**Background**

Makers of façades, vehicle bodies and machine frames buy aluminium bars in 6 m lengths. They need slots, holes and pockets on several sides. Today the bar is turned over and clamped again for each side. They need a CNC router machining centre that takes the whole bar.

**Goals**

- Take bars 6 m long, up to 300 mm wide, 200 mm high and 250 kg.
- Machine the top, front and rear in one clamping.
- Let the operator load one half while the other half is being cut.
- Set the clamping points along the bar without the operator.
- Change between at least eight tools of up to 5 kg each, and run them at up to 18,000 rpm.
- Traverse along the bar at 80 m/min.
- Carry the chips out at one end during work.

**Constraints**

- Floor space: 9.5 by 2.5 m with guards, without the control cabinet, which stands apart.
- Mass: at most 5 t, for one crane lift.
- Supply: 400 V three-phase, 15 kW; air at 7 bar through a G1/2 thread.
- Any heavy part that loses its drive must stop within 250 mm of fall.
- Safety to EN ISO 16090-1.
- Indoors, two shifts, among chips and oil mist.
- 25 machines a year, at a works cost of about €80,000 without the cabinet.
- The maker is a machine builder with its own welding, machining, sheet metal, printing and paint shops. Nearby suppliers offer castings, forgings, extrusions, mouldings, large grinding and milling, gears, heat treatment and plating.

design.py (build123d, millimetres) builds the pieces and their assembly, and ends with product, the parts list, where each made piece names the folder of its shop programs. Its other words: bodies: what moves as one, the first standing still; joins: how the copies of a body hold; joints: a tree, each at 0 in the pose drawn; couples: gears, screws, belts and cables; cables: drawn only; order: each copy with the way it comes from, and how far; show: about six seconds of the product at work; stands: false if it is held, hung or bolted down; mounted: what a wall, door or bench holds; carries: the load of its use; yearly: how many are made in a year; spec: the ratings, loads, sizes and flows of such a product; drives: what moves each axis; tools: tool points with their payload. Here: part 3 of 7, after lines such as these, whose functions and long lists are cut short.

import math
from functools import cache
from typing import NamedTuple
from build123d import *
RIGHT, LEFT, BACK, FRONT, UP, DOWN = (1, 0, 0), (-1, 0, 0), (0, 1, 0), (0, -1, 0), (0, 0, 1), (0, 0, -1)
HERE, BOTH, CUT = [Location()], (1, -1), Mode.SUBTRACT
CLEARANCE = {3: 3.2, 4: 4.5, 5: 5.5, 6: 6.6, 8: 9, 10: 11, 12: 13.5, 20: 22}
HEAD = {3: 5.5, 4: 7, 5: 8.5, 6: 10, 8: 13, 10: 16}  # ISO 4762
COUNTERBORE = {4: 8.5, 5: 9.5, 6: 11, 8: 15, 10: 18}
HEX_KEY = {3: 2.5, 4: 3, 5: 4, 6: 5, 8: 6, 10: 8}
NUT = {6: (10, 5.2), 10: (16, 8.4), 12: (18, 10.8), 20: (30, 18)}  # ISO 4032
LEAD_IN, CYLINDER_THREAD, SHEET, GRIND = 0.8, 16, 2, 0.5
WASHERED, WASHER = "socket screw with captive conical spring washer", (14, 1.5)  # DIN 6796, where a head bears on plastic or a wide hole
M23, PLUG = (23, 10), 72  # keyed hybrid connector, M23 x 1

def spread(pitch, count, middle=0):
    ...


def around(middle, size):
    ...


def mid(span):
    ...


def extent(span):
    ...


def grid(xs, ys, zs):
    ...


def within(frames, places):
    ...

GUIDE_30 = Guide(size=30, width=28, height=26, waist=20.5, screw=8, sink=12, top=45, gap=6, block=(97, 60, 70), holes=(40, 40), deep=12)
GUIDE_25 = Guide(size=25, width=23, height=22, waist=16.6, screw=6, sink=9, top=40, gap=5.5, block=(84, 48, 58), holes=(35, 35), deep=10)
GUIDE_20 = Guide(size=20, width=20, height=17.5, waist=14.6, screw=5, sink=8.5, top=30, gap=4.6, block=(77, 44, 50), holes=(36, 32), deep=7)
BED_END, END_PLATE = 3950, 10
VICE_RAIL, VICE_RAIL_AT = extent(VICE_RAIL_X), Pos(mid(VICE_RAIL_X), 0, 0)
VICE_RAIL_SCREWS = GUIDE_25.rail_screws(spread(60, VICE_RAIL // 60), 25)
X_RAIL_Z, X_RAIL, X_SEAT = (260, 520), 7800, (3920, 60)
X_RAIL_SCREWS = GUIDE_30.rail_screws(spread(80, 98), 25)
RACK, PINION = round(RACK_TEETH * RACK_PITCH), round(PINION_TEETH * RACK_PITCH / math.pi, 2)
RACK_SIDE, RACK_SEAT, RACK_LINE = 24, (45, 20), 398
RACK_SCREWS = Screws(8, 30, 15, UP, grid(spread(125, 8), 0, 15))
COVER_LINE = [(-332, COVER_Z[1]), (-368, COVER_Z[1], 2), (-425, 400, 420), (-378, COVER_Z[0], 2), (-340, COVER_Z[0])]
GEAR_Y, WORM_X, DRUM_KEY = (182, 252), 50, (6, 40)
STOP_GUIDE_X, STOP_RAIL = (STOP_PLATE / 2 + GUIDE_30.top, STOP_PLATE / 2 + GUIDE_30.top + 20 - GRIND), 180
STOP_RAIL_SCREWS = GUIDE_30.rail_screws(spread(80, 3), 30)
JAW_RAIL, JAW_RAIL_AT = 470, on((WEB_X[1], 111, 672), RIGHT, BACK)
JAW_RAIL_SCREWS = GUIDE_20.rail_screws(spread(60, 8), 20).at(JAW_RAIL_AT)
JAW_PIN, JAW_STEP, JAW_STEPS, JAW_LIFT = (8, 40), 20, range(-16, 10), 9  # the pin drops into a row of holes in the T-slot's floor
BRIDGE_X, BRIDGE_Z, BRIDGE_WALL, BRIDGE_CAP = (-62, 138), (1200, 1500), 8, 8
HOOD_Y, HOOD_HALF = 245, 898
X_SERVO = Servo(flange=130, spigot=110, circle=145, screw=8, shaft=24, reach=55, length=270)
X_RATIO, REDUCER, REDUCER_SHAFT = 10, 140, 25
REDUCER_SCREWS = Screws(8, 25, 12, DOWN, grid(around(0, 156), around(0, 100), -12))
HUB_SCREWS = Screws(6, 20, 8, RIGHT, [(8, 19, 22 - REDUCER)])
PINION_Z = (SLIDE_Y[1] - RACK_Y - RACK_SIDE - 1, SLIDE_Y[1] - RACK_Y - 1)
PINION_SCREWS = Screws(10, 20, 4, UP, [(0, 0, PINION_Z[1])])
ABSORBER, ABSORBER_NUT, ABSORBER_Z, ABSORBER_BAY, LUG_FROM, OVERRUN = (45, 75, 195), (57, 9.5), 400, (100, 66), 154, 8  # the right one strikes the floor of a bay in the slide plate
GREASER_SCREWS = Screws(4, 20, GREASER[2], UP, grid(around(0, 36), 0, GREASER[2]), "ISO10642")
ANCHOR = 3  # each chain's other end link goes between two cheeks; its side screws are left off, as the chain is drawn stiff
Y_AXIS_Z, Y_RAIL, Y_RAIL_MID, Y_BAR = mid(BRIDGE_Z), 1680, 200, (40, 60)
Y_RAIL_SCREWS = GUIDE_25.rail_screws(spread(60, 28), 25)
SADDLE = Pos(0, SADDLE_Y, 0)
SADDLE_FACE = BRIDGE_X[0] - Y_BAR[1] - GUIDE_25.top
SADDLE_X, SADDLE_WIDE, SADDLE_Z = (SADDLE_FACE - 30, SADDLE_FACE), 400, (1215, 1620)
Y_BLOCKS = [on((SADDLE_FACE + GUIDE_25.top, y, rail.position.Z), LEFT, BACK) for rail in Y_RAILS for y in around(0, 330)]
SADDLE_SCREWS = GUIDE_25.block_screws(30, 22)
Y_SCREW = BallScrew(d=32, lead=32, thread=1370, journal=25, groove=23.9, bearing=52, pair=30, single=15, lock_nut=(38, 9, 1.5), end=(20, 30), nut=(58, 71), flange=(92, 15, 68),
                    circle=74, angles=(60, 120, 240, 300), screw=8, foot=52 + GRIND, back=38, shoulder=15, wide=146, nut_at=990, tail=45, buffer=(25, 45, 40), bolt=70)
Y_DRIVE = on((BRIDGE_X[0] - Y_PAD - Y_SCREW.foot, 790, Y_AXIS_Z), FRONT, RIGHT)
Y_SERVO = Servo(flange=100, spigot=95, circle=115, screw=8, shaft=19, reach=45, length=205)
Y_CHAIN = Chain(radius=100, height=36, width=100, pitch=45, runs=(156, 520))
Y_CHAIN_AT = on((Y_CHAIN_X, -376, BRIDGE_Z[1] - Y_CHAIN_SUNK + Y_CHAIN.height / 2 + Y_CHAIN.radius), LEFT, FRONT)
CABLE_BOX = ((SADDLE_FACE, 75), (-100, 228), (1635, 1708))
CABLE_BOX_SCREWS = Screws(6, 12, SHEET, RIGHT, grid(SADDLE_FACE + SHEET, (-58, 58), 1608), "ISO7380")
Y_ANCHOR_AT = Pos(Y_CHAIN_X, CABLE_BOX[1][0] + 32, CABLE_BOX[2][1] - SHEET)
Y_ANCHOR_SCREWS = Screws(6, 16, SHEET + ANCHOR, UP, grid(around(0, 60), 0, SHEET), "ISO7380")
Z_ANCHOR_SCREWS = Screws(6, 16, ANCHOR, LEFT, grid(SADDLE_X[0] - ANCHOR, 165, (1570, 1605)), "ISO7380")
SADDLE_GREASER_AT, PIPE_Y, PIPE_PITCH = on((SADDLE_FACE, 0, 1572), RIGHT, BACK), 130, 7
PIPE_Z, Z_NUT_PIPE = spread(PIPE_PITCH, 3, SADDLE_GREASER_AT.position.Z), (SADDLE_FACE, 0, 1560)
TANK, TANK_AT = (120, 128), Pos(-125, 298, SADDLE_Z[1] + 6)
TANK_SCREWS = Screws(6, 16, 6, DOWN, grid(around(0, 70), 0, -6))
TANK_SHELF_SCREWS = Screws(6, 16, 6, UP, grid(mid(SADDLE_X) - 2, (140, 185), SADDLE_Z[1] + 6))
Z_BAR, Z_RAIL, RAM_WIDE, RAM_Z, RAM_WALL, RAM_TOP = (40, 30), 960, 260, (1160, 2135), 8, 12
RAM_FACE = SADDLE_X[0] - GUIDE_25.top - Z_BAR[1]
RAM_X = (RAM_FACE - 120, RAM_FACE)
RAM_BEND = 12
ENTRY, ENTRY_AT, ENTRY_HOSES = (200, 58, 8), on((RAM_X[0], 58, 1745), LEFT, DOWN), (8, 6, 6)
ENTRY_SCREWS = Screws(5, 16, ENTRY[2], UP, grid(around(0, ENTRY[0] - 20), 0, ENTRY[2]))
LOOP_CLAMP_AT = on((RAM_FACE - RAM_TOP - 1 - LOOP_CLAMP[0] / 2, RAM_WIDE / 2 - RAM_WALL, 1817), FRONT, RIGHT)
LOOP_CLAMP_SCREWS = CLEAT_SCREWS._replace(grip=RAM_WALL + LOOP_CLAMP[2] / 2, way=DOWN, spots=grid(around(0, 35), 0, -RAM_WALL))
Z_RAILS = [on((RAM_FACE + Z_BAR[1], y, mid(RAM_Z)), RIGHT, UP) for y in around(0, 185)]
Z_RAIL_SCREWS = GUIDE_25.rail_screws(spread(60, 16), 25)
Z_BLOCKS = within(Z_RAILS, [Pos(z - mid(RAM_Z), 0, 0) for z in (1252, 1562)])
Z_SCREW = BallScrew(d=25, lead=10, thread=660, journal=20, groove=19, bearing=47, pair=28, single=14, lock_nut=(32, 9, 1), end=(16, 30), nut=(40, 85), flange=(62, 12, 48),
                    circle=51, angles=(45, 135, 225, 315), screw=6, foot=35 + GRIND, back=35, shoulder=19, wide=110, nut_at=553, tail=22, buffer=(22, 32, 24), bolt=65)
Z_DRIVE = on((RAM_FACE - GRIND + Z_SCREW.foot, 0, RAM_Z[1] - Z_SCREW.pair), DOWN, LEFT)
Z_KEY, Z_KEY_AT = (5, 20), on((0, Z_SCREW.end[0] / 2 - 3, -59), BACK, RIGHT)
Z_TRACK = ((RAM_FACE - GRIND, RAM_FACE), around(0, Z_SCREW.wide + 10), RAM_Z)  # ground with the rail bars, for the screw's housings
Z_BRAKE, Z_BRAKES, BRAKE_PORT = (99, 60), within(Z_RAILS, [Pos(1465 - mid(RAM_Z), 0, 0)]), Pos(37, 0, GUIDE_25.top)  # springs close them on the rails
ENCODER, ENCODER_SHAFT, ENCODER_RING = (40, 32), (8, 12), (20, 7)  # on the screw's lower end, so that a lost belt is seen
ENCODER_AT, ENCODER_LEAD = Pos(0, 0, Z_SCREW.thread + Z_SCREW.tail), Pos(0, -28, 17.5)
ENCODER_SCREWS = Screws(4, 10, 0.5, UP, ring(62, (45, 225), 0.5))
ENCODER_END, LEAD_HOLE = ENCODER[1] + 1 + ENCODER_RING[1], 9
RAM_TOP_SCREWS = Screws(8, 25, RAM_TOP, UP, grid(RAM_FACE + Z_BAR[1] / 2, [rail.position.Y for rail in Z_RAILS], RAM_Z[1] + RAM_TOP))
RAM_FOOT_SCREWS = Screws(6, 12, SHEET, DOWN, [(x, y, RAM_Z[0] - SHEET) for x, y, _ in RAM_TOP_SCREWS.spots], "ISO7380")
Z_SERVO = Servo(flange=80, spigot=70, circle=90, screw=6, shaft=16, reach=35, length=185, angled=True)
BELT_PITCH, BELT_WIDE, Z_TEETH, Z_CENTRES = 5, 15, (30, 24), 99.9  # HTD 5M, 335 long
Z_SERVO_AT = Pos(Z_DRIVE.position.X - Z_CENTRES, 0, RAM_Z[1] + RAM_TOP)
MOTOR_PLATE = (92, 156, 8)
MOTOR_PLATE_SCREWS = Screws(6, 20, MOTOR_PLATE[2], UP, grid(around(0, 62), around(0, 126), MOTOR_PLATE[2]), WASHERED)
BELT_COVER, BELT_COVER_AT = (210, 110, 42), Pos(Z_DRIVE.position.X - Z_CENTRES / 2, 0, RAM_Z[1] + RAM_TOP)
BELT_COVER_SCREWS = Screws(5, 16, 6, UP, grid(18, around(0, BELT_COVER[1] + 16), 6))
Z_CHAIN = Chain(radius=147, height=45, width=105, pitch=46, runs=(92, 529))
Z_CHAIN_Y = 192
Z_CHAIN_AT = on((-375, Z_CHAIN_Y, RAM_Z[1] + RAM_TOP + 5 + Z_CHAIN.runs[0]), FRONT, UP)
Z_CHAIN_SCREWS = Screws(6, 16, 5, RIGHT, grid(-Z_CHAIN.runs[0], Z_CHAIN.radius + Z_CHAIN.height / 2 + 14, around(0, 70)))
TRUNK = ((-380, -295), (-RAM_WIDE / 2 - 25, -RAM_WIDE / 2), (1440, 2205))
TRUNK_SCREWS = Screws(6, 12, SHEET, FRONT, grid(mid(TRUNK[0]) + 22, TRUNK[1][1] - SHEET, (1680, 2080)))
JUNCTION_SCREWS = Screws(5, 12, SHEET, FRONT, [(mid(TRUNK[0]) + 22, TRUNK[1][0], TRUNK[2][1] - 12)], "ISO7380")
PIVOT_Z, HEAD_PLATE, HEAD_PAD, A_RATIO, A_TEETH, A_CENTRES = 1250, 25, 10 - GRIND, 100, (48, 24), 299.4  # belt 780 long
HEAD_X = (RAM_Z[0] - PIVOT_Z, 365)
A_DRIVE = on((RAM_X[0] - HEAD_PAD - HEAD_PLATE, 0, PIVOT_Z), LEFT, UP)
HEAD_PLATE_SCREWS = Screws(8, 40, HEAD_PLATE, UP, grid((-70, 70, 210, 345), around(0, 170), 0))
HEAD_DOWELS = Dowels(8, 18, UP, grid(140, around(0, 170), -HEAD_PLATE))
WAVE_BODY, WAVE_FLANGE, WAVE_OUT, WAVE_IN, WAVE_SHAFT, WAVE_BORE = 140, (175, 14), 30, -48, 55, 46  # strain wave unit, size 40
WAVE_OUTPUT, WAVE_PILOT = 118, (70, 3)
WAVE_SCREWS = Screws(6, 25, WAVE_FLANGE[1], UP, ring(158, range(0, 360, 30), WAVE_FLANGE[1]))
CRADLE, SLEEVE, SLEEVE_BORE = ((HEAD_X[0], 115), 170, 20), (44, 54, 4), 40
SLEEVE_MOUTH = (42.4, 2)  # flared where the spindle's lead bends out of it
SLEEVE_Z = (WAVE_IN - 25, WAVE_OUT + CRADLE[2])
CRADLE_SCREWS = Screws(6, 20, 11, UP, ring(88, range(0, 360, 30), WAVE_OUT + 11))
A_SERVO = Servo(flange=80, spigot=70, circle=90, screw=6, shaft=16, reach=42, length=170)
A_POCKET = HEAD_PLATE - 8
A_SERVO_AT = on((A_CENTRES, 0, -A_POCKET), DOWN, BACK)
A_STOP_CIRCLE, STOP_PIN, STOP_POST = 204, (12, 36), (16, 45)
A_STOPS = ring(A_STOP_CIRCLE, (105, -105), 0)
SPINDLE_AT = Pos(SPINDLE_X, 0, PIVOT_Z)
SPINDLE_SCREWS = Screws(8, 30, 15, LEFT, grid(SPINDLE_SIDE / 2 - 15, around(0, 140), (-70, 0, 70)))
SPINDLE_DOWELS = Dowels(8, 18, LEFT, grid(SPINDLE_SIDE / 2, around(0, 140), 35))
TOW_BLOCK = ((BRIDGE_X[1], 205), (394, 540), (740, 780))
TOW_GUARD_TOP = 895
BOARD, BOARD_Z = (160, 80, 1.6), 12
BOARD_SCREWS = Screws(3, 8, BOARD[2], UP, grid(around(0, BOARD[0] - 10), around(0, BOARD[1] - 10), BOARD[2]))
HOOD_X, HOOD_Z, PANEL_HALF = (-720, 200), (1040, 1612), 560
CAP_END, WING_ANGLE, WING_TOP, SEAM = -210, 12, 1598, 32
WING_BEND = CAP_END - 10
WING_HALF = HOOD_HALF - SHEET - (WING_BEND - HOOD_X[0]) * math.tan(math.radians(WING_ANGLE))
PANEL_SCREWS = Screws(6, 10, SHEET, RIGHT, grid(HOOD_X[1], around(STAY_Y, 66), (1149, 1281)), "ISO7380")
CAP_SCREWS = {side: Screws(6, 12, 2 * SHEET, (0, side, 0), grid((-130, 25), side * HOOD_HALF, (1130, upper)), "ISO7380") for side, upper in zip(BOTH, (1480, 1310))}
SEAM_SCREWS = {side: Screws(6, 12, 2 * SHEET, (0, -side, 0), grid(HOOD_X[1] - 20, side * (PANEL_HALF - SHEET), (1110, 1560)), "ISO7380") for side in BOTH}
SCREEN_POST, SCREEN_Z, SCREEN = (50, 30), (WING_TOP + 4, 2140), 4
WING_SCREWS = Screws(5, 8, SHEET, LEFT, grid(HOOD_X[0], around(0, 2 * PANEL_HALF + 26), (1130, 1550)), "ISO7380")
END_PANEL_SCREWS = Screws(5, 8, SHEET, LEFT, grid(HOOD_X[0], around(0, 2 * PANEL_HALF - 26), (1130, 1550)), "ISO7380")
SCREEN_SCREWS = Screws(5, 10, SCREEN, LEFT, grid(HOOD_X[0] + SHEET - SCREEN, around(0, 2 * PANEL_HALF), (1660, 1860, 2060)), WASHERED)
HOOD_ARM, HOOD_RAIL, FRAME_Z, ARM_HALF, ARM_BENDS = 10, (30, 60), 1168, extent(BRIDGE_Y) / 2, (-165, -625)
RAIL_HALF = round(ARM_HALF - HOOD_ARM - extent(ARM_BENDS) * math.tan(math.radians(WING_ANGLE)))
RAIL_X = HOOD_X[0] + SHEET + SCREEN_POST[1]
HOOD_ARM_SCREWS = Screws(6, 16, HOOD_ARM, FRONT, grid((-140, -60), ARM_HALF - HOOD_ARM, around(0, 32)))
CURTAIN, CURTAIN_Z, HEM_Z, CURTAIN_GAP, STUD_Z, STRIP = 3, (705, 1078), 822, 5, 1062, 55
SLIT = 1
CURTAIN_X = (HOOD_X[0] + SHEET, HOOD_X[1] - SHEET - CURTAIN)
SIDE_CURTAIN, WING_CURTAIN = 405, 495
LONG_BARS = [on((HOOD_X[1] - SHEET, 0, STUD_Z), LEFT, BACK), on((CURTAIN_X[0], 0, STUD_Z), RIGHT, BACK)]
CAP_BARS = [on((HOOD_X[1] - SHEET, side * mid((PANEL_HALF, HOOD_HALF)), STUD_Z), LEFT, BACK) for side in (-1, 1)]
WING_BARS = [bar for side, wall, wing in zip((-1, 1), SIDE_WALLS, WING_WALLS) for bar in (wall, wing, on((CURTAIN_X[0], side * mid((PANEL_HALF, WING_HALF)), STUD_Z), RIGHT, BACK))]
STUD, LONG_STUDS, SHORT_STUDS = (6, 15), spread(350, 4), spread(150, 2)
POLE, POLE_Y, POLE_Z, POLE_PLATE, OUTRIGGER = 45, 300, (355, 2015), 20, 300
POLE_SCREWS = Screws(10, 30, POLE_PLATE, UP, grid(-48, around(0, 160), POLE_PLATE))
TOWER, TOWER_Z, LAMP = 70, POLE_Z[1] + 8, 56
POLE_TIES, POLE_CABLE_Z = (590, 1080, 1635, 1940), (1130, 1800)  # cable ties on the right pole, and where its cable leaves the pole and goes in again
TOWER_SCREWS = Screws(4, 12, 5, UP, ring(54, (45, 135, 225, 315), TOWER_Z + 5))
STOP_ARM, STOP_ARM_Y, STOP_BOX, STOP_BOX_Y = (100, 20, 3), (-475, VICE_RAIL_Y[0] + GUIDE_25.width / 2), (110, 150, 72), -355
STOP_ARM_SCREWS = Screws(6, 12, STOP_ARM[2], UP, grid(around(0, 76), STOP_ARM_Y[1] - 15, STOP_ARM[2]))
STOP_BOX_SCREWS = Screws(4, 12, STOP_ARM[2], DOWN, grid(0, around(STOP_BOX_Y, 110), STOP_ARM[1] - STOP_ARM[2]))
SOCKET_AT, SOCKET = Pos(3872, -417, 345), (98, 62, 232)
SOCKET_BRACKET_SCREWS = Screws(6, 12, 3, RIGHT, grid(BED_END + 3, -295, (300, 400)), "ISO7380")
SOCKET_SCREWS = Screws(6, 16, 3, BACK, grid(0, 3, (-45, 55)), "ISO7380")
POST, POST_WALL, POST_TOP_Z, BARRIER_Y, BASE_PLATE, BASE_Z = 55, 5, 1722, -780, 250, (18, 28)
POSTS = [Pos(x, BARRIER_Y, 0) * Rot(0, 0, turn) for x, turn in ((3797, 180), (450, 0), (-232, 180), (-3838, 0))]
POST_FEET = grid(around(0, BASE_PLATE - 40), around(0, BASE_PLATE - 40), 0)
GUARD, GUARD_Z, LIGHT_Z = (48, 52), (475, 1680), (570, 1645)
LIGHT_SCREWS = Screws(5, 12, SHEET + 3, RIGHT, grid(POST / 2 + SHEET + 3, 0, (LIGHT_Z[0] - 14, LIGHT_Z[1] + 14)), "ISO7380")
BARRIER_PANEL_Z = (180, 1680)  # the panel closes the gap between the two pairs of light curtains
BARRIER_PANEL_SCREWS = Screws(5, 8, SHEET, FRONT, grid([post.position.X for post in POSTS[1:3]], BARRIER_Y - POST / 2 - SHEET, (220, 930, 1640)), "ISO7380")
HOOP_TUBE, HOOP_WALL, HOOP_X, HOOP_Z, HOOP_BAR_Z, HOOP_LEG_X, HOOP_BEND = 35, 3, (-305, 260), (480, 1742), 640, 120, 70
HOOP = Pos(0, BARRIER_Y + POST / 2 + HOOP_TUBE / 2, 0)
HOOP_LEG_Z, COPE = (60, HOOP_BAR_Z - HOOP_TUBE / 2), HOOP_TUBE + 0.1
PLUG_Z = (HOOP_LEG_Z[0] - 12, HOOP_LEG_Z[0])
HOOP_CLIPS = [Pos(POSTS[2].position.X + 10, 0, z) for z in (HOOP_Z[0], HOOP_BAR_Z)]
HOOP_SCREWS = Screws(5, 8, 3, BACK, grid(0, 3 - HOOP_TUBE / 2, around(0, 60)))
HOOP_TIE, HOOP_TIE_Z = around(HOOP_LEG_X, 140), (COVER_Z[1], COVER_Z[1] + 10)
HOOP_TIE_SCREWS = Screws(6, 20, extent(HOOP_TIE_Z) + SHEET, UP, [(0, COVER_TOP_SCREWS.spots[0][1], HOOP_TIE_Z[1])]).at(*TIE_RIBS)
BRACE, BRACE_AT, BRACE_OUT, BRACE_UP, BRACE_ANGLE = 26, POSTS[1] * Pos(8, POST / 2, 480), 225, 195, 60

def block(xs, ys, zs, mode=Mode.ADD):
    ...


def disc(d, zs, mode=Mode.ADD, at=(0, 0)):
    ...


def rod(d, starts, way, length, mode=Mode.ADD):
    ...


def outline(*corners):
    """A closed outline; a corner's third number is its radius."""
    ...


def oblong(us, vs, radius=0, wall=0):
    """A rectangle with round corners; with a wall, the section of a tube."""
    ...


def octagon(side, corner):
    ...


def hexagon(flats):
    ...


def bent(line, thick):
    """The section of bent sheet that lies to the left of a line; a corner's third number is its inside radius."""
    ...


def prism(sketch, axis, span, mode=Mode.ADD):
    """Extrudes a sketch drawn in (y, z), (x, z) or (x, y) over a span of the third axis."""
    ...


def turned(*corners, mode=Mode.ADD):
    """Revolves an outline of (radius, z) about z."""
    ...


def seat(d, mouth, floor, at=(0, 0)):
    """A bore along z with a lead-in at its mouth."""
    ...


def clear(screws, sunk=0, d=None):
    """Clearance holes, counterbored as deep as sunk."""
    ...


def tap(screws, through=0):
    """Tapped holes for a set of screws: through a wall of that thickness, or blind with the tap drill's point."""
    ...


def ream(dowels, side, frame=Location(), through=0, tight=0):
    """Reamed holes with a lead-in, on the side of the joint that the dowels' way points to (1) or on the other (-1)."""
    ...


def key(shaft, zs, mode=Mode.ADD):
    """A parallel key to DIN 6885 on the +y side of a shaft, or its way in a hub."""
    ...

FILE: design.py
# Saddle, ram and head

def make_saddle():
    with BuildPart() as saddle:
        prism(oblong(around(0, SADDLE_WIDE), SADDLE_Z), "X", SADDLE_X)
        prism(oblong((75, SADDLE_WIDE), around(Y_AXIS_Z, 116), 12), "X", SADDLE_X, CUT)  # passes the Y motor
        rod(18, [(brake * BRAKE_PORT).position for brake in Z_BRAKES], RIGHT, extent(SADDLE_X), CUT)
        rod(4.5, [Z_NUT_PIPE, *grid(SADDLE_FACE, around(0, 2 * PIPE_Y), PIPE_Z)], LEFT, extent(SADDLE_X), CUT)  # for the grease pipes
        for screws in (SADDLE_SCREWS.at(*Y_BLOCKS), SADDLE_SCREWS.at(*Z_BLOCKS, *Z_BRAKES), Y_SCREW.saddle_screws().at(SADDLE.inverse() * Y_DRIVE), Z_SCREW.saddle_screws().at(Z_DRIVE)):
            clear(screws, sunk=10)
        for screws in (CABLE_BOX_SCREWS, TANK_SHELF_SCREWS, Z_ANCHOR_SCREWS, GREASER_SCREWS.at(SADDLE_GREASER_AT)):
            tap(screws)
    return saddle.part


def make_cable_box():
    (left, right), (front, rear), (low, top) = CABLE_BOX
    with BuildPart() as box:
        prism(bent([(right, low), (right, top, 2), (left, top, 2), (left, SADDLE_Z[1] - 22)], SHEET), "Y", (front + 10, rear))
        prism(bent([(front + 10, top), (front, top, 2), (front, top - 22)], SHEET), "X", (left + 6, right - 6))  # lip over the Y chain
        block((left, left + SHEET), (128, rear), (SADDLE_Z[1] - 22, top - 18), CUT)  # the cables' way to the Z chain
        clear(CABLE_BOX_SCREWS)
        clear(Y_ANCHOR_SCREWS.at(Y_ANCHOR_AT))
    return box.part


def make_y_chain_anchor():
    half, axis = Y_CHAIN.width / 2 + 1 + ANCHOR, Y_CHAIN_AT.position.Z + Y_CHAIN.radius - Y_ANCHOR_AT.position.Z
    with BuildPart() as anchor:
        prism(bent([(half, axis - 14), (half, 0, ANCHOR), (-half, 0, ANCHOR), (-half, axis - 14)], ANCHOR), "Y", (-64, 18))
        block(around(0, 2 * half), (-64, -18), (axis + 16, 0), CUT)
        rod(CLEARANCE[5], grid(-half, (-54, -34), axis), RIGHT, 2 * half, CUT)
        clear(Y_ANCHOR_SCREWS)
    return anchor.part


def make_z_chain_anchor():
    (near, far), axis, end = around(Z_CHAIN_Y, Z_CHAIN.width + 2 + 2 * ANCHOR), Z_CHAIN_AT.position.X + Z_CHAIN.radius, Z_CHAIN_AT.position.Z - Z_CHAIN.runs[1]
    with BuildPart() as anchor:
        prism(bent([(axis - 16, near), (SADDLE_X[0], near, ANCHOR), (SADDLE_X[0], far, ANCHOR), (axis - 16, far)], ANCHOR), "Z", (1555, end + 42))
        prism(oblong((near + 10, far - 10), (end - 72, end - 18), 6), "X", (SADDLE_X[0] - ANCHOR, SADDLE_X[0]), CUT)
        rod(CLEARANCE[5], grid(axis, near, (end + 12, end + 32)), BACK, far - near, CUT)
        clear(Z_ANCHOR_SCREWS)
    return anchor.part


def make_tank_shelf():
    (x, y, z), left, right = TANK_AT.position, SADDLE_X[0], SADDLE_X[1] - 3
    with BuildPart() as shelf:
        prism(outline((left, 125), (right, 125), (right, y - 62, 10), (x + 55, y - 40, 10), (x + 55, y + 40, 10), (left, y + 40, 10)), "Z", (SADDLE_Z[1], z))
        clear(TANK_SHELF_SCREWS)
        clear(TANK_SCREWS.at(TANK_AT))
    return shelf.part


def make_ram():
    back, edge, half = (RAM_X[0], RAM_X[0] + RAM_WALL), RAM_FACE - RAM_TOP, RAM_WIDE / 2
    with BuildPart() as ram:
        prism(bent([(edge, half), (RAM_X[0], half, RAM_BEND), (RAM_X[0], -half, RAM_BEND), (edge, -half)], RAM_WALL), "Z", RAM_Z)
        rod(WAVE_BODY + 5, [(RAM_X[0], 0, PIVOT_Z)], RIGHT, RAM_WALL, CUT)
        prism(oblong(around(0, 92), (PIVOT_Z, PIVOT_Z + A_CENTRES + 46), 10), "X", back, CUT)  # the tilt head goes in with its belt on
        prism(oblong(around(ENTRY_AT.position.Y, ENTRY[1] - 22), around(ENTRY_AT.position.Z, ENTRY[0] - 46), 8), "X", back, CUT)
        for screws in (TRUNK_SCREWS, ENTRY_SCREWS.at(ENTRY_AT)):
            tap(screws, RAM_WALL)
        clear(LOOP_CLAMP_SCREWS.at(LOOP_CLAMP_AT))
        tap(HEAD_PLATE_SCREWS.at(A_DRIVE), HEAD_PAD + RAM_WALL)
    return ram.part


def make_head_pad():
    """Ground parallel to the Z rails after welding."""
    zs = (-HEAD_PLATE - HEAD_PAD, -HEAD_PLATE)
    with BuildPart() as pad:
        prism(oblong(HEAD_X, around(0, 212), 6), "Z", zs)
        disc(WAVE_BODY + 5, zs, CUT)
        prism(oblong((0, A_CENTRES + 46), around(0, 92), 10), "Z", zs, CUT)
        tap(HEAD_PLATE_SCREWS, HEAD_PAD)
        ream(HEAD_DOWELS, -1, through=HEAD_PAD)
    return pad.part


def ram_face_blank():
    with BuildPart() as face:
        block((RAM_FACE - RAM_TOP, RAM_FACE), around(0, RAM_WIDE - RAM_WALL), RAM_Z)
    return face.part


def make_ram_face():
    with BuildPart() as face:
        add(ram_face_blank())
        block(*Z_TRACK, CUT)
        for screws in (Z_SCREW.fixed_screws(), Z_SCREW.float_screws()):
            tap(screws.at(Z_DRIVE), RAM_TOP)
    return face.part


def make_z_rail_bar():
    with BuildPart() as bar:
        block(around(0, extent(RAM_Z)), around(0, Z_BAR[0]), (-Z_BAR[1], 0))
        tap(Z_RAIL_SCREWS)
        rod(LEAD_HOLE, [((Z_DRIVE * ENCODER_AT * ENCODER_LEAD).position.Z - mid(RAM_Z), -Z_BAR[0] / 2, -Z_BAR[1] / 2)], BACK, Z_BAR[0], CUT)  # the encoder's lead passes under the rail
        for screws in (RAM_TOP_SCREWS, RAM_FOOT_SCREWS):
            tap(screws.at(Z_RAILS[0].inverse()))
    return bar.part


def make_ram_foot_cover():
    with BuildPart() as cover:
        prism(oblong((RAM_X[0], RAM_FACE + Z_BAR[1] - 2), around(0, RAM_WIDE), RAM_BEND + RAM_WALL), "Z", (RAM_Z[0] - SHEET, RAM_Z[0]))
        clear(RAM_FOOT_SCREWS, d=7.5)
    return cover.part


def make_ram_top():
    zs, half, chain = (RAM_Z[1], RAM_Z[1] + RAM_TOP), RAM_WIDE / 2 - 1, Z_CHAIN_AT.position.X - Z_CHAIN.radius
    near, far = around(Z_CHAIN_Y, Z_CHAIN.width + 26)
    with BuildPart() as top:
        prism(outline((RAM_X[0], -half, 10), (-215, -half, 10), (-170, -55, 20), (-170, 55, 20), (-215, half, 10), (-400, half, 20), (chain + 38, far, 10),
                      (chain - 52, far, 10), (chain - 52, near - 10, 20), (RAM_X[0], 30, 20)), "Z", zs)
        rod(Z_SCREW.bearing - 7, [(Z_DRIVE.position.X, 0, RAM_Z[1])], UP, RAM_TOP, CUT)
        for wide, ys in ((Z_SERVO.flange + 6, around(0, Z_SERVO.flange + 6)), (34, (0, 76))):  # the motor lifts out here with its plug on
            prism(oblong(around(Z_SERVO_AT.position.X, wide), ys, 6), "Z", zs, CUT)
        prism(oblong(around(chain, Z_CHAIN.height - 12), around(Z_CHAIN_Y, Z_CHAIN.width - 16), 6), "Z", zs, CUT)
        clear(RAM_TOP_SCREWS)
        clear(Z_SCREW.cover_screws(RAM_TOP).at(Z_DRIVE))
        for screws in (MOTOR_PLATE_SCREWS.at(Z_SERVO_AT), BELT_COVER_SCREWS.at(BELT_COVER_AT), Z_CHAIN_SCREWS.at(Z_CHAIN_AT)):
            tap(screws, RAM_TOP)
    return top.part


def make_z_motor_plate():
    length, wide, thick = MOTOR_PLATE
    with BuildPart() as plate:
        prism(oblong(around(0, length), around(0, wide), 6), "Z", (0, thick))
        disc(Z_SERVO.spigot + 0.5, (0, thick), CUT)
        clear(MOTOR_PLATE_SCREWS, d=9.5)  # room to tension the belt
        tap(Z_SERVO.screws(16), thick)
    return plate.part


def make_belt_cover():
    length, wide, high = BELT_COVER
    with BuildPart() as cover:
        with BuildSketch():
            SlotOverall(length, wide)
        extrude(amount=high)
        fillet(cover.edges().group_by(Axis.Z)[-1], 4)
        prism(oblong(around(BELT_COVER_SCREWS.spots[0][0], 24), around(0, wide + 32), 6), "Z", (0, BELT_COVER_SCREWS.grip))
        with BuildSketch():
            SlotOverall(length - 6, wide - 6)
        extrude(amount=high - 3, mode=CUT)
        block((-length, (MOTOR_PLATE[0] - Z_CENTRES) / 2 + 3), around(0, wide), (0, MOTOR_PLATE[2] + 0.5), CUT)
        clear(BELT_COVER_SCREWS)
    return cover.part


def make_cable_trunk():
    with BuildPart() as trunk:
        prism(oblong(*TRUNK[:2], 4, SHEET), "Z", TRUNK[2])
        clear(TRUNK_SCREWS, sunk=extent(TRUNK[1]))
        clear(JUNCTION_SCREWS)
    return trunk.part


def make_head_plate():
    with BuildPart() as plate:
        prism(oblong(HEAD_X, around(0, 236)), "Z", (-HEAD_PLATE, 0))
        seat(WAVE_BODY + 0.15, 0, -HEAD_PLATE)
        prism(oblong(around(A_CENTRES, A_SERVO.flange + 12), around(0, A_SERVO.flange + 12), 12), "Z", (-A_POCKET, 0), CUT)
        disc(A_SERVO.spigot + 4, (-HEAD_PLATE, 0), CUT, (A_CENTRES, 0))
        clear(HEAD_PLATE_SCREWS)
        ream(HEAD_DOWELS, 1)
        tap(WAVE_SCREWS)
        for x, y, _ in A_STOPS:
            seat(STOP_POST[0], 0, -HEAD_PLATE, (x, y))
        rod(9.5, A_SERVO.screws(0).at(A_SERVO_AT).spots, DOWN, 2 * HEAD_PLATE, CUT)  # room to tension the belt
    return plate.part


def make_spindle_cradle():
    low, high = WAVE_OUT, WAVE_OUT + CRADLE[2]
    with BuildPart() as cradle:
        prism(oblong(CRADLE[0], around(0, CRADLE[1]), 12), "Z", (low, high))
        disc(WAVE_PILOT[0] - 0.03, (low - WAVE_PILOT[1], low))
        seat(SLEEVE[1] + 0.5, high, high - SLEEVE[2])
        disc(SLEEVE[0] + 0.2, (0, high), CUT)
        seat(STOP_PIN[0], low, high, (A_STOP_CIRCLE / 2, 0))  # reamed for the stop pin
        clear(CRADLE_SCREWS, sunk=10)
        tap(SPINDLE_SCREWS.at(A_DRIVE.inverse() * SPINDLE_AT), CRADLE[2])
        ream(SPINDLE_DOWELS, -1, A_DRIVE.inverse() * SPINDLE_AT)
    return cradle.part


def make_cable_sleeve():
    """Lines the reducer's spinning hollow shaft."""
    r, flange, bore, (low, high) = SLEEVE[0] / 2, SLEEVE[1] / 2, SLEEVE_BORE / 2, SLEEVE_Z
    with BuildPart() as sleeve:
        turned((bore, low + SLEEVE_MOUTH[1]), (SLEEVE_MOUTH[0] / 2, low), (r, low), (r, high - SLEEVE[2]), (flange, high - SLEEVE[2]), (flange, high), (bore, high))
    return sleeve.part


# Hood

def stud_holes(bars, xs):
    with Locations(within(bars, [Pos(x, 0, -SHEET / 2) for x in xs])):
        Cylinder(STUD[0] / 2, SHEET + 1, mode=CUT)


def make_hood_panel():
    face = HOOD_X[1]
    with BuildPart() as panel:
        prism(bent([(face - SEAM, -PANEL_HALF), (face, -PANEL_HALF, 2), (face, PANEL_HALF, 2), (face - SEAM, PANEL_HALF)], SHEET), "Z", HOOD_Z)
        for screws in (PANEL_SCREWS, *SEAM_SCREWS.values()):
            clear(screws, d=7.5)
        stud_holes(LONG_BARS[:1], LONG_STUDS)
    return panel.part


def hood_cap(side):
    face = HOOD_X[1]
    line = [(face - SEAM, side * PANEL_HALF), (face, side * PANEL_HALF, 2), (face, side * HOOD_HALF, 2), (CAP_END, side * HOOD_HALF)]
    with BuildPart() as cap:
        prism(bent(line[::side], SHEET), "Z", HOOD_Z)
        clear(SEAM_SCREWS[side], d=7.5)
        clear(CAP_SCREWS[side], d=7.5)
        stud_holes(CAP_BARS, SHORT_STUDS)
    return cap.part


def hood_wing(side):
    wall = side * (HOOD_HALF - SHEET)
    line = [(BRIDGE_X[1], wall), (WING_BEND, wall, 2), (HOOD_X[0], side * WING_HALF, 2), (HOOD_X[0], side * (PANEL_HALF + 1))]
    with BuildPart() as wing:
        prism(bent(line[::side], SHEET), "Z", (HOOD_Z[0], WING_TOP))
        clear(CAP_SCREWS[side], d=7.5)
        clear(WING_SCREWS, d=6.5)
        stud_holes(WING_BARS, SHORT_STUDS)
    return wing.part


def make_front_hood_cap():
    return hood_cap(-1)


def make_rear_hood_cap():
    return hood_cap(1)


def make_front_hood_corner():
    return hood_wing(-1)


def make_rear_hood_corner():
    return hood_wing(1)


def make_hood_end_panel():
    with BuildPart() as panel:
        block((HOOD_X[0], HOOD_X[0] + SHEET), (-PANEL_HALF, PANEL_HALF), (HOOD_Z[0], WING_TOP))
        clear(END_PANEL_SCREWS, d=6.5)
        stud_holes(LONG_BARS[1:], LONG_STUDS)
    return panel.part


def make_hood_arm():
    tip = RAIL_HALF + HOOD_ARM
    with BuildPart() as arm:
        prism(bent([(-45, ARM_HALF), (ARM_BENDS[0], ARM_HALF, 15), (ARM_BENDS[1], tip, 15), (RAIL_X - 8, tip)], HOOD_ARM), "Z", around(0, HOOD_RAIL[1]))
        clear(HOOD_ARM_SCREWS)
    return arm.part


def make_hood_rail():
    with BuildPart() as rail:
        prism(oblong((RAIL_X, RAIL_X + HOOD_RAIL[0]), around(FRAME_Z, HOOD_RAIL[1]), 5, 3), "Y", (-RAIL_HALF, RAIL_HALF))
        rod(9, [(RAIL_X + HOOD_RAIL[0] / 2, 0, FRAME_Z)], DOWN, HOOD_RAIL[1], CUT)  # vent
    return rail.part


def make_screen_post():
    with BuildPart() as post:
        prism(oblong((CURTAIN_X[0], CURTAIN_X[0] + SCREEN_POST[1]), around(0, SCREEN_POST[0]), 7, POST_WALL), "Z", (CURTAIN_Z[1] + 12, SCREEN_Z[1] + 6))
        for screws in (WING_SCREWS, END_PANEL_SCREWS, SCREEN_SCREWS):
            tap(screws.at(Pos(0, PANEL_HALF, 0)), POST_WALL)
    return post.part


def make_screen():
    with BuildPart() as screen:
        prism(oblong(around(0, 2 * PANEL_HALF + SCREEN_POST[0]), SCREEN_Z, 5), "X", (CURTAIN_X[0] - SCREEN, CURTAIN_X[0]))
        clear(SCREEN_SCREWS, d=8.5)
    return screen.part


# Curtains of oil-proof rubber sheet instead of soft PVC, which a laser must not cut

def hanging_curtain(hem, studs):
    """A sheet across the bed, down to a hem of (y, z)."""
    with BuildPart() as curtain:
        prism(outline((hem[0][0], CURTAIN_Z[1]), *hem, (hem[-1][0], CURTAIN_Z[1])), "X", (0, CURTAIN))
        rod(7, grid(0, studs, STUD_Z), RIGHT, CURTAIN, CUT)
    return curtain.part


def make_strip_curtain():
    half, low, (near, far) = PANEL_HALF - CURTAIN_GAP, CURTAIN_Z[0], (TOW_BLOCK[1][0] - HOOD_Y - 4, TOW_BLOCK[1][1] - HOOD_Y + 4)
    slits = [y for y in spread(STRIP, 19) if not near - 20 < y < far + 20]
    with BuildPart() as curtain:
        add(hanging_curtain([(-half, HEM_Z), (near, HEM_Z), (near, TOW_GUARD_TOP + 25), (far, TOW_GUARD_TOP + 25), (far, low), (half, low)], LONG_STUDS))
        with Locations(grid(CURTAIN / 2, slits, mid((low, HOOD_Z[0])))):
            Box(CURTAIN, SLIT, HOOD_Z[0] - low, mode=CUT)
    return curtain.part


def corner_curtain(side, half):
    outer, inner, low, notch = side * (half - 9), side * (PANEL_HALF + CURTAIN_GAP), CURTAIN_Z[0], -450 - HOOD_Y
    hem = [(inner, low), (outer, low)] if side > 0 else [(outer, low), (notch, low), (notch, 744), (inner, 744)]  # the notch passes the draw bars
    return hanging_curtain(hem, [side * mid((PANEL_HALF, half)) + y for y in SHORT_STUDS])


def make_front_cap_curtain():
    return corner_curtain(-1, HOOD_HALF)


def make_rear_cap_curtain():
    return corner_curtain(1, HOOD_HALF)


def make_front_end_curtain():
    return corner_curtain(-1, WING_HALF)


def make_rear_end_curtain():
    return corner_curtain(1, WING_HALF)


def wall_curtain(wide, studs):
    with BuildPart() as curtain:
        block(around(0, wide), [z - STUD_Z for z in CURTAIN_Z], (0, CURTAIN))
        rod(7, grid(studs, 0, 0), UP, CURTAIN, CUT)
    return curtain.part


def make_side_curtain():
    return wall_curtain(SIDE_CURTAIN, SHORT_STUDS)


def make_corner_curtain():
    return wall_curtain(WING_CURTAIN, SHORT_STUDS)


def curtain_bar(studs):
    with BuildPart() as bar:
        prism(oblong((studs[0] - 20, studs[-1] + 20), around(0, 26), 3), "Z", (CURTAIN, CURTAIN + SHEET))
        rod(7, grid(studs, 0, CURTAIN), UP, SHEET, CUT)
    return bar.part


def make_long_curtain_bar():
    return curtain_bar(LONG_STUDS)


def make_short_curtain_bar():
    return curtain_bar(SHORT_STUDS)


# Poles, brackets and barriers

def make_lamp_pole():
    with BuildPart() as pole:
        prism(oblong(around(0, POLE), around(0, POLE), 7, 5), "Z", POLE_Z)
        rod(22, grid(0, 0, POLE_CABLE_Z), BACK, POLE, CUT)
    return pole.part


def make_pole_outrigger():
    with BuildPart() as arm:
        prism(oblong(around(0, POLE), around(0, 100), 7, 5), "Z", (POLE_PLATE, POLE_PLATE + OUTRIGGER))
        rod(9, [(0, 45, OUTRIGGER / 2)], BACK, 5, CUT)  # vent
    return arm.part


def make_pole_plate():
    with BuildPart() as plate:
        prism(oblong((-68, POLE / 2), around(0, 210), 6), "Z", (0, POLE_PLATE))
        clear(POLE_SCREWS)
    return plate.part


def make_pole_flange():
    with BuildPart() as flange:
        disc(TOWER + 10, (POLE_Z[1], TOWER_Z))
        disc(18, (POLE_Z[1], TOWER_Z), CUT)
        tap(TOWER_SCREWS, TOWER_Z - POLE_Z[1])
    return flange.part


def make_stop_box_arm():
    with BuildPart() as arm:
        prism(oblong(around(0, STOP_ARM[0]), (0, STOP_ARM[1]), 5, STOP_ARM[2]), "Y", STOP_ARM_Y)
        clear(STOP_ARM_SCREWS, sunk=STOP_ARM[1])
        clear(STOP_BOX_SCREWS, sunk=STOP_ARM[1])
    return arm.part


def make_socket_bracket():
    x, y, _ = SOCKET_AT.position
    with BuildPart() as bracket:
        prism(bent([(BED_END, -270), (BED_END, y + 3, 3), (x - 45, y + 3)], 3), "Z", (270, 430))
        clear(SOCKET_BRACKET_SCREWS)
        clear(SOCKET_SCREWS.at(SOCKET_AT))
    return bracket.part


def post_section():
    return oblong(around(0, POST), around(0, POST), 7, POST_WALL)


def make_barrier_panel():
    face, (right, left) = BARRIER_Y - POST / 2, [post.position.X for post in POSTS[1:3]]
    with BuildPart() as panel:
        prism(oblong((left - POST / 2, right + POST / 2), BARRIER_PANEL_Z, 7), "Y", (face - SHEET, face))
        clear(BARRIER_PANEL_SCREWS, d=6.5)
    return panel.part


def barrier_post(place):
    with BuildPart() as post:
        prism(post_section(), "Z", (BASE_Z[1], POST_TOP_Z))
        tap(LIGHT_SCREWS, POST_WALL)
        tap(BARRIER_PANEL_SCREWS.at(place.inverse()), POST_WALL)
    return post.part


def make_barrier_post():
    return barrier_post(POSTS[1])


def make_hoop_post():
    with BuildPart() as post:
        add(barrier_post(POSTS[2]))
        tap(HOOP_SCREWS.at(*within([POSTS[2].inverse() * HOOP], HOOP_CLIPS)), POST_WALL)
    return post.part


def make_post_cap():
    with BuildPart() as cap:
        prism(oblong(around(0, POST), around(0, POST), 7), "Z", (0, 3))
    return cap.part


def make_post_plate():
    with BuildPart() as plate:
        prism(oblong(around(0, BASE_PLATE), around(0, BASE_PLATE), 12), "Z", BASE_Z)
        disc(18, BASE_Z, CUT)  # vent
        rod(CLEARANCE[12], POST_FEET, UP, BASE_Z[1], CUT)
    return plate.part


def make_barrier_guard():
    back, lip, half = POST / 2, POST / 2 + GUARD[0], GUARD[1] / 2
    with BuildPart() as guard:
        prism(bent([(lip, half), (back, half, 2), (back, -half, 2), (lip, -half)], SHEET), "Z", GUARD_Z)
        clear(LIGHT_SCREWS)
    return guard.part


def hoop_half(k):
    side, (low, high), start = HOOP_X[k], HOOP_Z, around(HOOP_LEG_X, POST)[k]
    with BuildPart() as half:
        with BuildLine(Plane.XZ):
            FilletPolyline((start, low), (side, low), (side, high), (mid(HOOP_X), high), radius=HOOP_BEND)
        with BuildSketch(Plane.YZ.offset(start)):
            with Locations((0, low)):
                Circle(HOOP_TUBE / 2)
                Circle(HOOP_TUBE / 2 - HOOP_WALL, mode=CUT)
        sweep()
    return half.part


def make_left_hoop_half():
    return hoop_half(0)


def make_right_hoop_half():
    return hoop_half(1)


def make_hoop_bar():
    start, length = [(HOOP_X[0] + 8, 0, HOOP_BAR_Z)], extent(HOOP_X) - 16
    with BuildPart() as bar:
        rod(HOOP_TUBE, start, RIGHT, length)
        rod(HOOP_TUBE - 2 * HOOP_WALL, start, RIGHT, length, CUT)
        rod(COPE, grid(HOOP_X, 0, HOOP_BAR_Z - HOOP_TUBE), UP, 2 * HOOP_TUBE, CUT)  # coped to the hoop
    return bar.part


def make_hoop_tie():
    with BuildPart() as tie:
        prism(oblong(HOOP_TIE, (HOOP.position.Y + POST / 2, COVER_LINE[0][0] - 3), 6), "Z", HOOP_TIE_Z)
        clear(HOOP_TIE_SCREWS)
    return tie.part


def make_hoop_stand():
    with BuildPart() as stand:
        prism(post_section(), "Z", HOOP_LEG_Z)
    return stand.part


def make_stand_plug():
    with BuildPart() as plug:
        prism(oblong(around(0, POST), around(0, POST), 7), "Z", PLUG_Z)
        disc(12, PLUG_Z, CUT)  # M12 for the foot
    return plug.part


def mitred_tube(length):
    """Runs along -y from the mitre at the origin."""
    with BuildPart() as tube:
        rod(BRACE, [(0, -length, 0)], BACK, length + 2 * BRACE)
        rod(BRACE - 2 * HOOP_WALL, [(0, -length, 0)], BACK, length + 2 * BRACE, CUT)
        split(bisect_by=Plane(Rot(-BRACE_ANGLE / 2, 0, 0)), keep=Keep.BOTTOM)
    return tube.part


def make_fence_bar():
    return mitred_tube(BRACE_OUT)


def make_fence_spur():
    return mitred_tube(BRACE_UP)


def make_distribution_board():
    with BuildPart() as board:
        block(around(0, BOARD[0]), around(0, BOARD[1]), (0, BOARD[2]))
        clear(BOARD_SCREWS)
    return board.part

# Standard parts

@cache
def screw_shape(kind, d, length):
    r, flats = d / 2, HEX_KEY.get(d, 10)
    shank = [(0, -length), (r - 0.6, -length), (r, 0.6 - length)]
    with BuildPart() as screw:
        if kind == "ISO4762":
            turned(*shank, (r, 0), (HEAD[d] / 2, 0), (HEAD[d] / 2, d), (0, d))
            prism(hexagon(flats), "Z", (0.45 * d, d), CUT)
        elif kind == WASHERED:
            washer, top = WASHER[0] / 2, WASHER[1] + d
            turned(*shank, (r, 0), (washer, 0), (washer, WASHER[1]), (HEAD[d] / 2, WASHER[1]), (HEAD[d] / 2, top), (0, top))
            prism(hexagon(flats), "Z", (top - 0.55 * d, top), CUT)
        elif kind == "ISO7380":
            turned(*shank, (r, 0), (0.875 * d + 0.4 * (d == 5), 0), (0.8 * d, 0.22 * d), (0.4 * d, 0.55 * d), (0, 0.55 * d))
            prism(hexagon(flats - 1), "Z", (0.2 * d, d), CUT)
        elif kind == "ISO10642":
            turned(*shank, (r, -0.62 * d), (1.12 * d, 0), (0, 0))
            prism(hexagon(flats - 1), "Z", (-0.44 * d, 0), CUT)
        else:
            turned(*shank, (r, 0), (0, 0))
            if kind == "ISO4026":
                prism(hexagon(r), "Z", (-0.52 * d, 0), CUT)
    return screw.part


def make_screw(screws):
    return screw_shape(screws.kind, screws.d, screws.length)


@cache
def make_nut(d):
    with BuildPart() as nut:
        prism(hexagon(NUT[d][0]), "Z", (0, NUT[d][1]))
        disc(d, (0, NUT[d][1]), CUT)
    return nut.part


@cache
def make_ring(bore, outside, wide):
    with BuildPart() as race:
        disc(outside, (0, wide))
        disc(bore, (0, wide), CUT)
    return race.part


def make_inner_ring(s, wide):
    return make_ring(s.journal, s.journal + 0.32 * (s.bearing - s.journal), wide)


def make_outer_ring(s, wide):
    with BuildPart() as race:
        add(make_ring(s.bearing - 0.32 * (s.bearing - s.journal), s.bearing, wide))
        with Locations((0, 0, 0.3)):  # balls and seals
            add(make_ring(s.journal + 0.32 * (s.bearing - s.journal) + 0.1, s.bearing - 1, wide - 0.6))
    return race.part


def make_circlip(s):
    with BuildPart() as clip:
        disc(s.journal + 3.5, (0, 1.2), at=(0, 0.5))
        block(around(0, 12), (-s.journal / 2 - 3.5, 0), (0, 1.2))
        disc(s.groove, (0, 1.2), CUT)
        block(around(0, 4), (-s.journal, 0), (0, 1.2), CUT)
        rod(2, grid(around(0, 8), -s.journal / 2 - 1.2, 0), UP, 1.2, CUT)
    return clip.part


def slotted_nut(bore, outside, wide):
    with BuildPart() as nut:
        add(make_ring(bore, outside, wide))
        with PolarLocations(outside / 2, 4):
            Box(4, 4, 3 * wide, mode=CUT)
    return nut.part


def make_lock_nut(s):
    return slotted_nut(s.journal, *s.lock_nut[:2])


def make_x_buffer():
    d, nose, length = ABSORBER
    with BuildPart() as absorber:
        turned((0, 0), (17.5, 0), (17.5, 16), (6.5, 16), (6.5, nose), (d / 2, nose), (d / 2, length - 1), (d / 2 - 1, length), (0, length))
    return absorber.part


@cache
def make_buffer(size, stud, length):
    with BuildPart() as buffer:
        turned((0, -length), (stud / 2, -length), (stud / 2, 0), (size[0] / 2, 0), (size[0] / 2, size[1], 3), (0, size[1]))
    return buffer.part


def make_curtain_stud():
    with BuildPart() as stud:
        disc(STUD[0], (0, STUD[1]))
        chamfer(stud.edges().sort_by(Axis.Z)[-1], 0.6)
    return stud.part


def make_pin(d, length):
    with BuildPart() as pin:
        disc(d, (0, length))
        chamfer(pin.edges().filter_by(GeomType.CIRCLE), 0.6)
    return pin.part


def make_jaw_pin():
    r, length = JAW_PIN[0] / 2, JAW_PIN[1]
    with BuildPart() as pin:
        turned((0, 0), (1.5, 0), (r, 3), (r, length - 0.6), (r - 0.6, length), (0, length))
    return pin.part


def make_a_servo_nut():
    with BuildPart() as nut:
        prism(hexagon(NUT[6][0]), "Z", (0, 6))
        disc(14.2, (0, 1.2))
        disc(6, (0, 6), CUT)
    return nut.part


def make_hoop_clip():
    r, thick = HOOP_TUBE / 2, HOOP_SCREWS.grip
    with BuildPart() as clip:
        block(around(0, 20), (-r, thick - r), around(0, 80))
        for half, mode in ((r + thick, Mode.ADD), (r, CUT)):
            rod(2 * half, [(-10, 0, 0)], RIGHT, 20, mode)
            block(around(0, 20), (-r, 0), (-half, half), mode)
        block(around(0, 20), (-2 * r, -r), around(0, 80), CUT)
        clear(HOOP_SCREWS)
    return clip.part


def parallel_key(side, length):
    with BuildPart() as bar:
        with BuildSketch():
            SlotOverall(length, side, rotation=90)
        extrude(amount=side)
    return bar.part


def make_drum_key():
    return parallel_key(*DRUM_KEY)


def make_z_key():
    return parallel_key(*Z_KEY)


def levelling_foot(base, d, high):
    with BuildPart() as foot:
        turned((0, 0), (base / 2, 0), (base / 2, 0.6 * d), (d, d), (d / 2, d), (d / 2, high), (0, high))
        prism(hexagon(1.5 * d), "Z", (d, 1.4 * d))
    return foot.part


def make_levelling_foot():
    with BuildPart() as foot:
        add(levelling_foot(120, 20, 100))
        disc(17.5, (0, 20), CUT, (0, -42))  # for an M16 floor anchor
    return foot.part


def make_post_anchor():
    with BuildPart() as anchor:  # what lies in the floor is left off
        disc(12, (0, BASE_Z[1] + 14))
        prism(hexagon(NUT[12][0]), "Z", (BASE_Z[0] - NUT[12][1], BASE_Z[0]))
    return anchor.part


def make_hoop_foot():
    return levelling_foot(70, 12, 75)


# Guides

def rail_section(g, play=0):
    w, n, h = g.width / 2 + play, g.waist / 2 + play, g.height
    half = [(w, 0), (w, 0.45 * h), (n, 0.58 * h), (n, 0.68 * h), (w, 0.8 * h), (w, h + play)]
    return outline(*half, *[(-y, z) for y, z in half[::-1]])


def profile_rail(g, length, screws):
    with BuildPart() as rail:
        prism(rail_section(g), "X", around(0, length))
        rod(g.screw + 1, screws.spots, DOWN, screws.grip, CUT)
        rod(HEAD[g.screw] + 1, screws.spots, UP, g.sink, CUT)
    return rail.part


@cache
def make_guide_block(g):
    length, wide, steel = g.block
    with BuildPart() as carriage:
        block(around(0, steel), around(0, wide), (g.gap, g.top))
        block(around(0, length), around(0, wide - 2), (g.gap, g.top - 2))  # end caps and seals
        prism(rail_section(g, 0.06), "X", around(0, length), CUT)
        tap(g.block_screws(0, 0), g.deep)
    return carriage.part


def make_x_rail():
    return profile_rail(GUIDE_30, X_RAIL, X_RAIL_SCREWS)


def make_y_rail():
    return profile_rail(GUIDE_25, Y_RAIL, Y_RAIL_SCREWS)


def make_z_rail():
    return profile_rail(GUIDE_25, Z_RAIL, Z_RAIL_SCREWS)


def make_z_rail_brake():
    (length, wide), g = Z_BRAKE, GUIDE_25
    with BuildPart() as brake:
        prism(oblong(around(0, wide), (g.gap, g.top), 3), "X", around(0, length))
        block(around(0, length), around(0, g.width + 2), (0, g.height + 2), CUT)  # its shoes close on the rail's flanks
        tap(g.block_screws(0, 0), g.deep)
    return brake.part


def make_vice_rail():
    return profile_rail(GUIDE_25, VICE_RAIL, VICE_RAIL_SCREWS)


def make_stop_rail():
    return profile_rail(GUIDE_30, STOP_RAIL, STOP_RAIL_SCREWS)


def make_draw_bar_rail():
    return profile_rail(GUIDE_20, JAW_RAIL, JAW_RAIL_SCREWS.at(JAW_RAIL_AT.inverse()))


# Drives

def m23_socket(length):
    with BuildPart() as socket:
        disc(26, (-length, 0))
        disc(M23[0], (0, M23[1]))
    return socket.part


@cache
def make_motor_plug():
    with BuildPart() as plug:
        turned((0, M23[1]), (M23[0] / 2, M23[1]), (M23[0] / 2, 0), (14, 0), (14, 24), (12.5, 26), (12.5, PLUG - 8), (9, PLUG), (0, PLUG))
    return plug.part


def servo_stator(m):
    half = around(0, m.flange)
    with BuildPart() as stator:
        prism(oblong(half, half, 6), "Z", (-m.lip, 0))
        disc(m.spigot, (0, 3))
        prism(octagon(m.flange, 0.34 * m.flange), "Z", (45 - m.length, -m.lip))
        disc(0.9 * m.flange, (-m.length, 45 - m.length))  # encoder and brake
        rod(20, [(0, 0, 22 - m.length)], BACK, m.flange / 2 + 8 + 10 * m.angled)
        add(m.socket() * m23_socket(34))
        disc(m.flange / 2 + 1, (-0.6 * m.length - 0.5, -19.5), CUT)
        disc(m.shaft + 0.1, (15 - m.length, 3), CUT)
        clear(m.screws(0))
    return stator.part


def servo_rotor(m, keyed):
    with BuildPart() as rotor:
        disc(m.shaft, (16 - m.length, m.reach))
        chamfer(rotor.edges().sort_by(Axis.Z)[-1], LEAD_IN)
        disc(m.flange / 2, (-0.6 * m.length, -20))
        if keyed:
            key(m.shaft, (m.reach - 22, m.reach - 2))
    return rotor.part


def make_x_servo():
    return servo_stator(X_SERVO)


def make_x_rotor():
    return servo_rotor(X_SERVO, False)


def make_y_servo():
    return servo_stator(Y_SERVO)


def make_y_rotor():
    return servo_rotor(Y_SERVO, False)


def make_z_servo():
    return servo_stator(Z_SERVO)


def make_z_rotor():
    return servo_rotor(Z_SERVO, True)


def make_a_servo():
    return servo_stator(A_SERVO)


def make_a_rotor():
    return servo_rotor(A_SERVO, True)


def make_x_reducer():
    half = around(0, X_SERVO.flange)
    with BuildPart() as case:
        prism(oblong(around(0, 180), half, 8), "Z", (-REDUCER_SCREWS.grip, 0))
        disc(80, (0, 20))
        disc(115, (-REDUCER, 0))
        prism(oblong(half, half, 6), "Z", (-REDUCER, 25 - REDUCER))
        disc(X_SERVO.spigot, (-REDUCER, 4 - REDUCER), CUT)
        disc(35.1, (-REDUCER, 20), CUT)
        disc(60.2, (9.9 - REDUCER, -9.9), CUT)
        rod(COUNTERBORE[HUB_SCREWS.d], HUB_SCREWS.spots, RIGHT, 70, CUT)  # for the key
        clear(REDUCER_SCREWS, d=10)
        tap(X_SERVO.screws(25).at(Pos(0, 0, -REDUCER)))
    return case.part


def make_x_reducer_output():
    end = PINION_Z[1] - PINION_SCREWS.grip
    with BuildPart() as shaft:
        disc(60, (-70, -10))
        disc(35, (-10, PINION_Z[0] - 1))
        disc(REDUCER_SHAFT, (0, end))
        key(REDUCER_SHAFT, (PINION_Z[0] + 1, end - 1))
        tap(PINION_SCREWS)
    return shaft.part


def make_x_reducer_input():
    with BuildPart() as hub:
        disc(60, (10 - REDUCER, -70.5))
        disc(X_SERVO.shaft, (10 - REDUCER, X_SERVO.reach + 2 - REDUCER), CUT)
        block((-1, 1), (0, 30), (10 - REDUCER, 35 - REDUCER), CUT)  # slit collar
        block((-30, 30), (0, 30), (34 - REDUCER, 36 - REDUCER), CUT)
        clear(HUB_SCREWS, sunk=22)
        tap(HUB_SCREWS, 30)
    return hub.part


def make_x_pinion():  # rack and pinion are drawn to their pitch lines
    bore = (PINION_Z[0], PINION_Z[1] - PINION_SCREWS.grip)
    with BuildPart() as pinion:
        disc(PINION - 0.2, PINION_Z)
        disc(REDUCER_SHAFT, bore, CUT)
        key(REDUCER_SHAFT, bore, CUT)
        clear(PINION_SCREWS)
    return pinion.part


def make_x_rack():
    with BuildPart() as rack:
        block(around(0, RACK - 0.4), around(0, RACK_SIDE), (0, RACK_SIDE))
        clear(RACK_SCREWS, sunk=10)
    return rack.part


def ball_screw(s, keyed):
    neck, groove = -s.pair - 15, s.thread + s.single
    with BuildPart() as screw:
        disc(s.d, (0, s.thread))
        disc(s.journal, (neck, groove))
        disc(s.groove, (groove, groove + 1.3))
        disc(s.journal, (groove + 1.3, groove + 5))
        disc(s.end[0], (neck - s.end[1], neck))
        ends = screw.edges().filter_by(GeomType.CIRCLE).sort_by(Axis.Z)
        chamfer([ends[0], ends[-1]], LEAD_IN)
        if keyed:
            add(Z_KEY_AT * make_z_key(), mode=CUT)
    return screw.part


def ball_nut(s):
    d, thick, flats = s.flange
    with BuildPart() as nut:
        disc(d, (-thick, 0))
        block(around(0, flats), around(0, d), (-thick, 0), Mode.INTERSECT)
        disc(s.nut[0], (0, s.nut[1] - thick))
        disc(s.d, (-thick, s.nut[1]), CUT)
        clear(s.flange_screws().at(Pos(0, 0, -s.nut_at)))
    return nut.part


def make_y_ball_screw():
    return ball_screw(Y_SCREW, False)


def make_y_ball_nut():
    return ball_nut(Y_SCREW)


def make_z_ball_screw():
    with BuildPart() as screw:
        add(ball_screw(Z_SCREW, True))
        disc(ENCODER_SHAFT[0], (Z_SCREW.thread, ENCODER_AT.position.Z + ENCODER_END + 2))
        chamfer(screw.edges().sort_by(Axis.Z)[-1], LEAD_IN)
    return screw.part


def make_z_ball_nut():
    return ball_nut(Z_SCREW)


def make_z_encoder():
    (x, y, thick), (_, out, z) = ENCODER_SCREWS.spots[0], ENCODER_LEAD.position
    with BuildPart() as case:
        with BuildSketch():  # the spring plate keeps it from turning, and lets it float with the screw's end
            SlotCenterPoint((0, 0), (x, y), 12)
        extrude(amount=thick)
        disc(ENCODER[0], (thick, ENCODER[1]))
        rod(9, [(0, 0, z)], FRONT, -out)
        disc(ENCODER_SHAFT[1] + 0.1, (0, ENCODER[1]), CUT)
        clear(ENCODER_SCREWS)
    return case.part
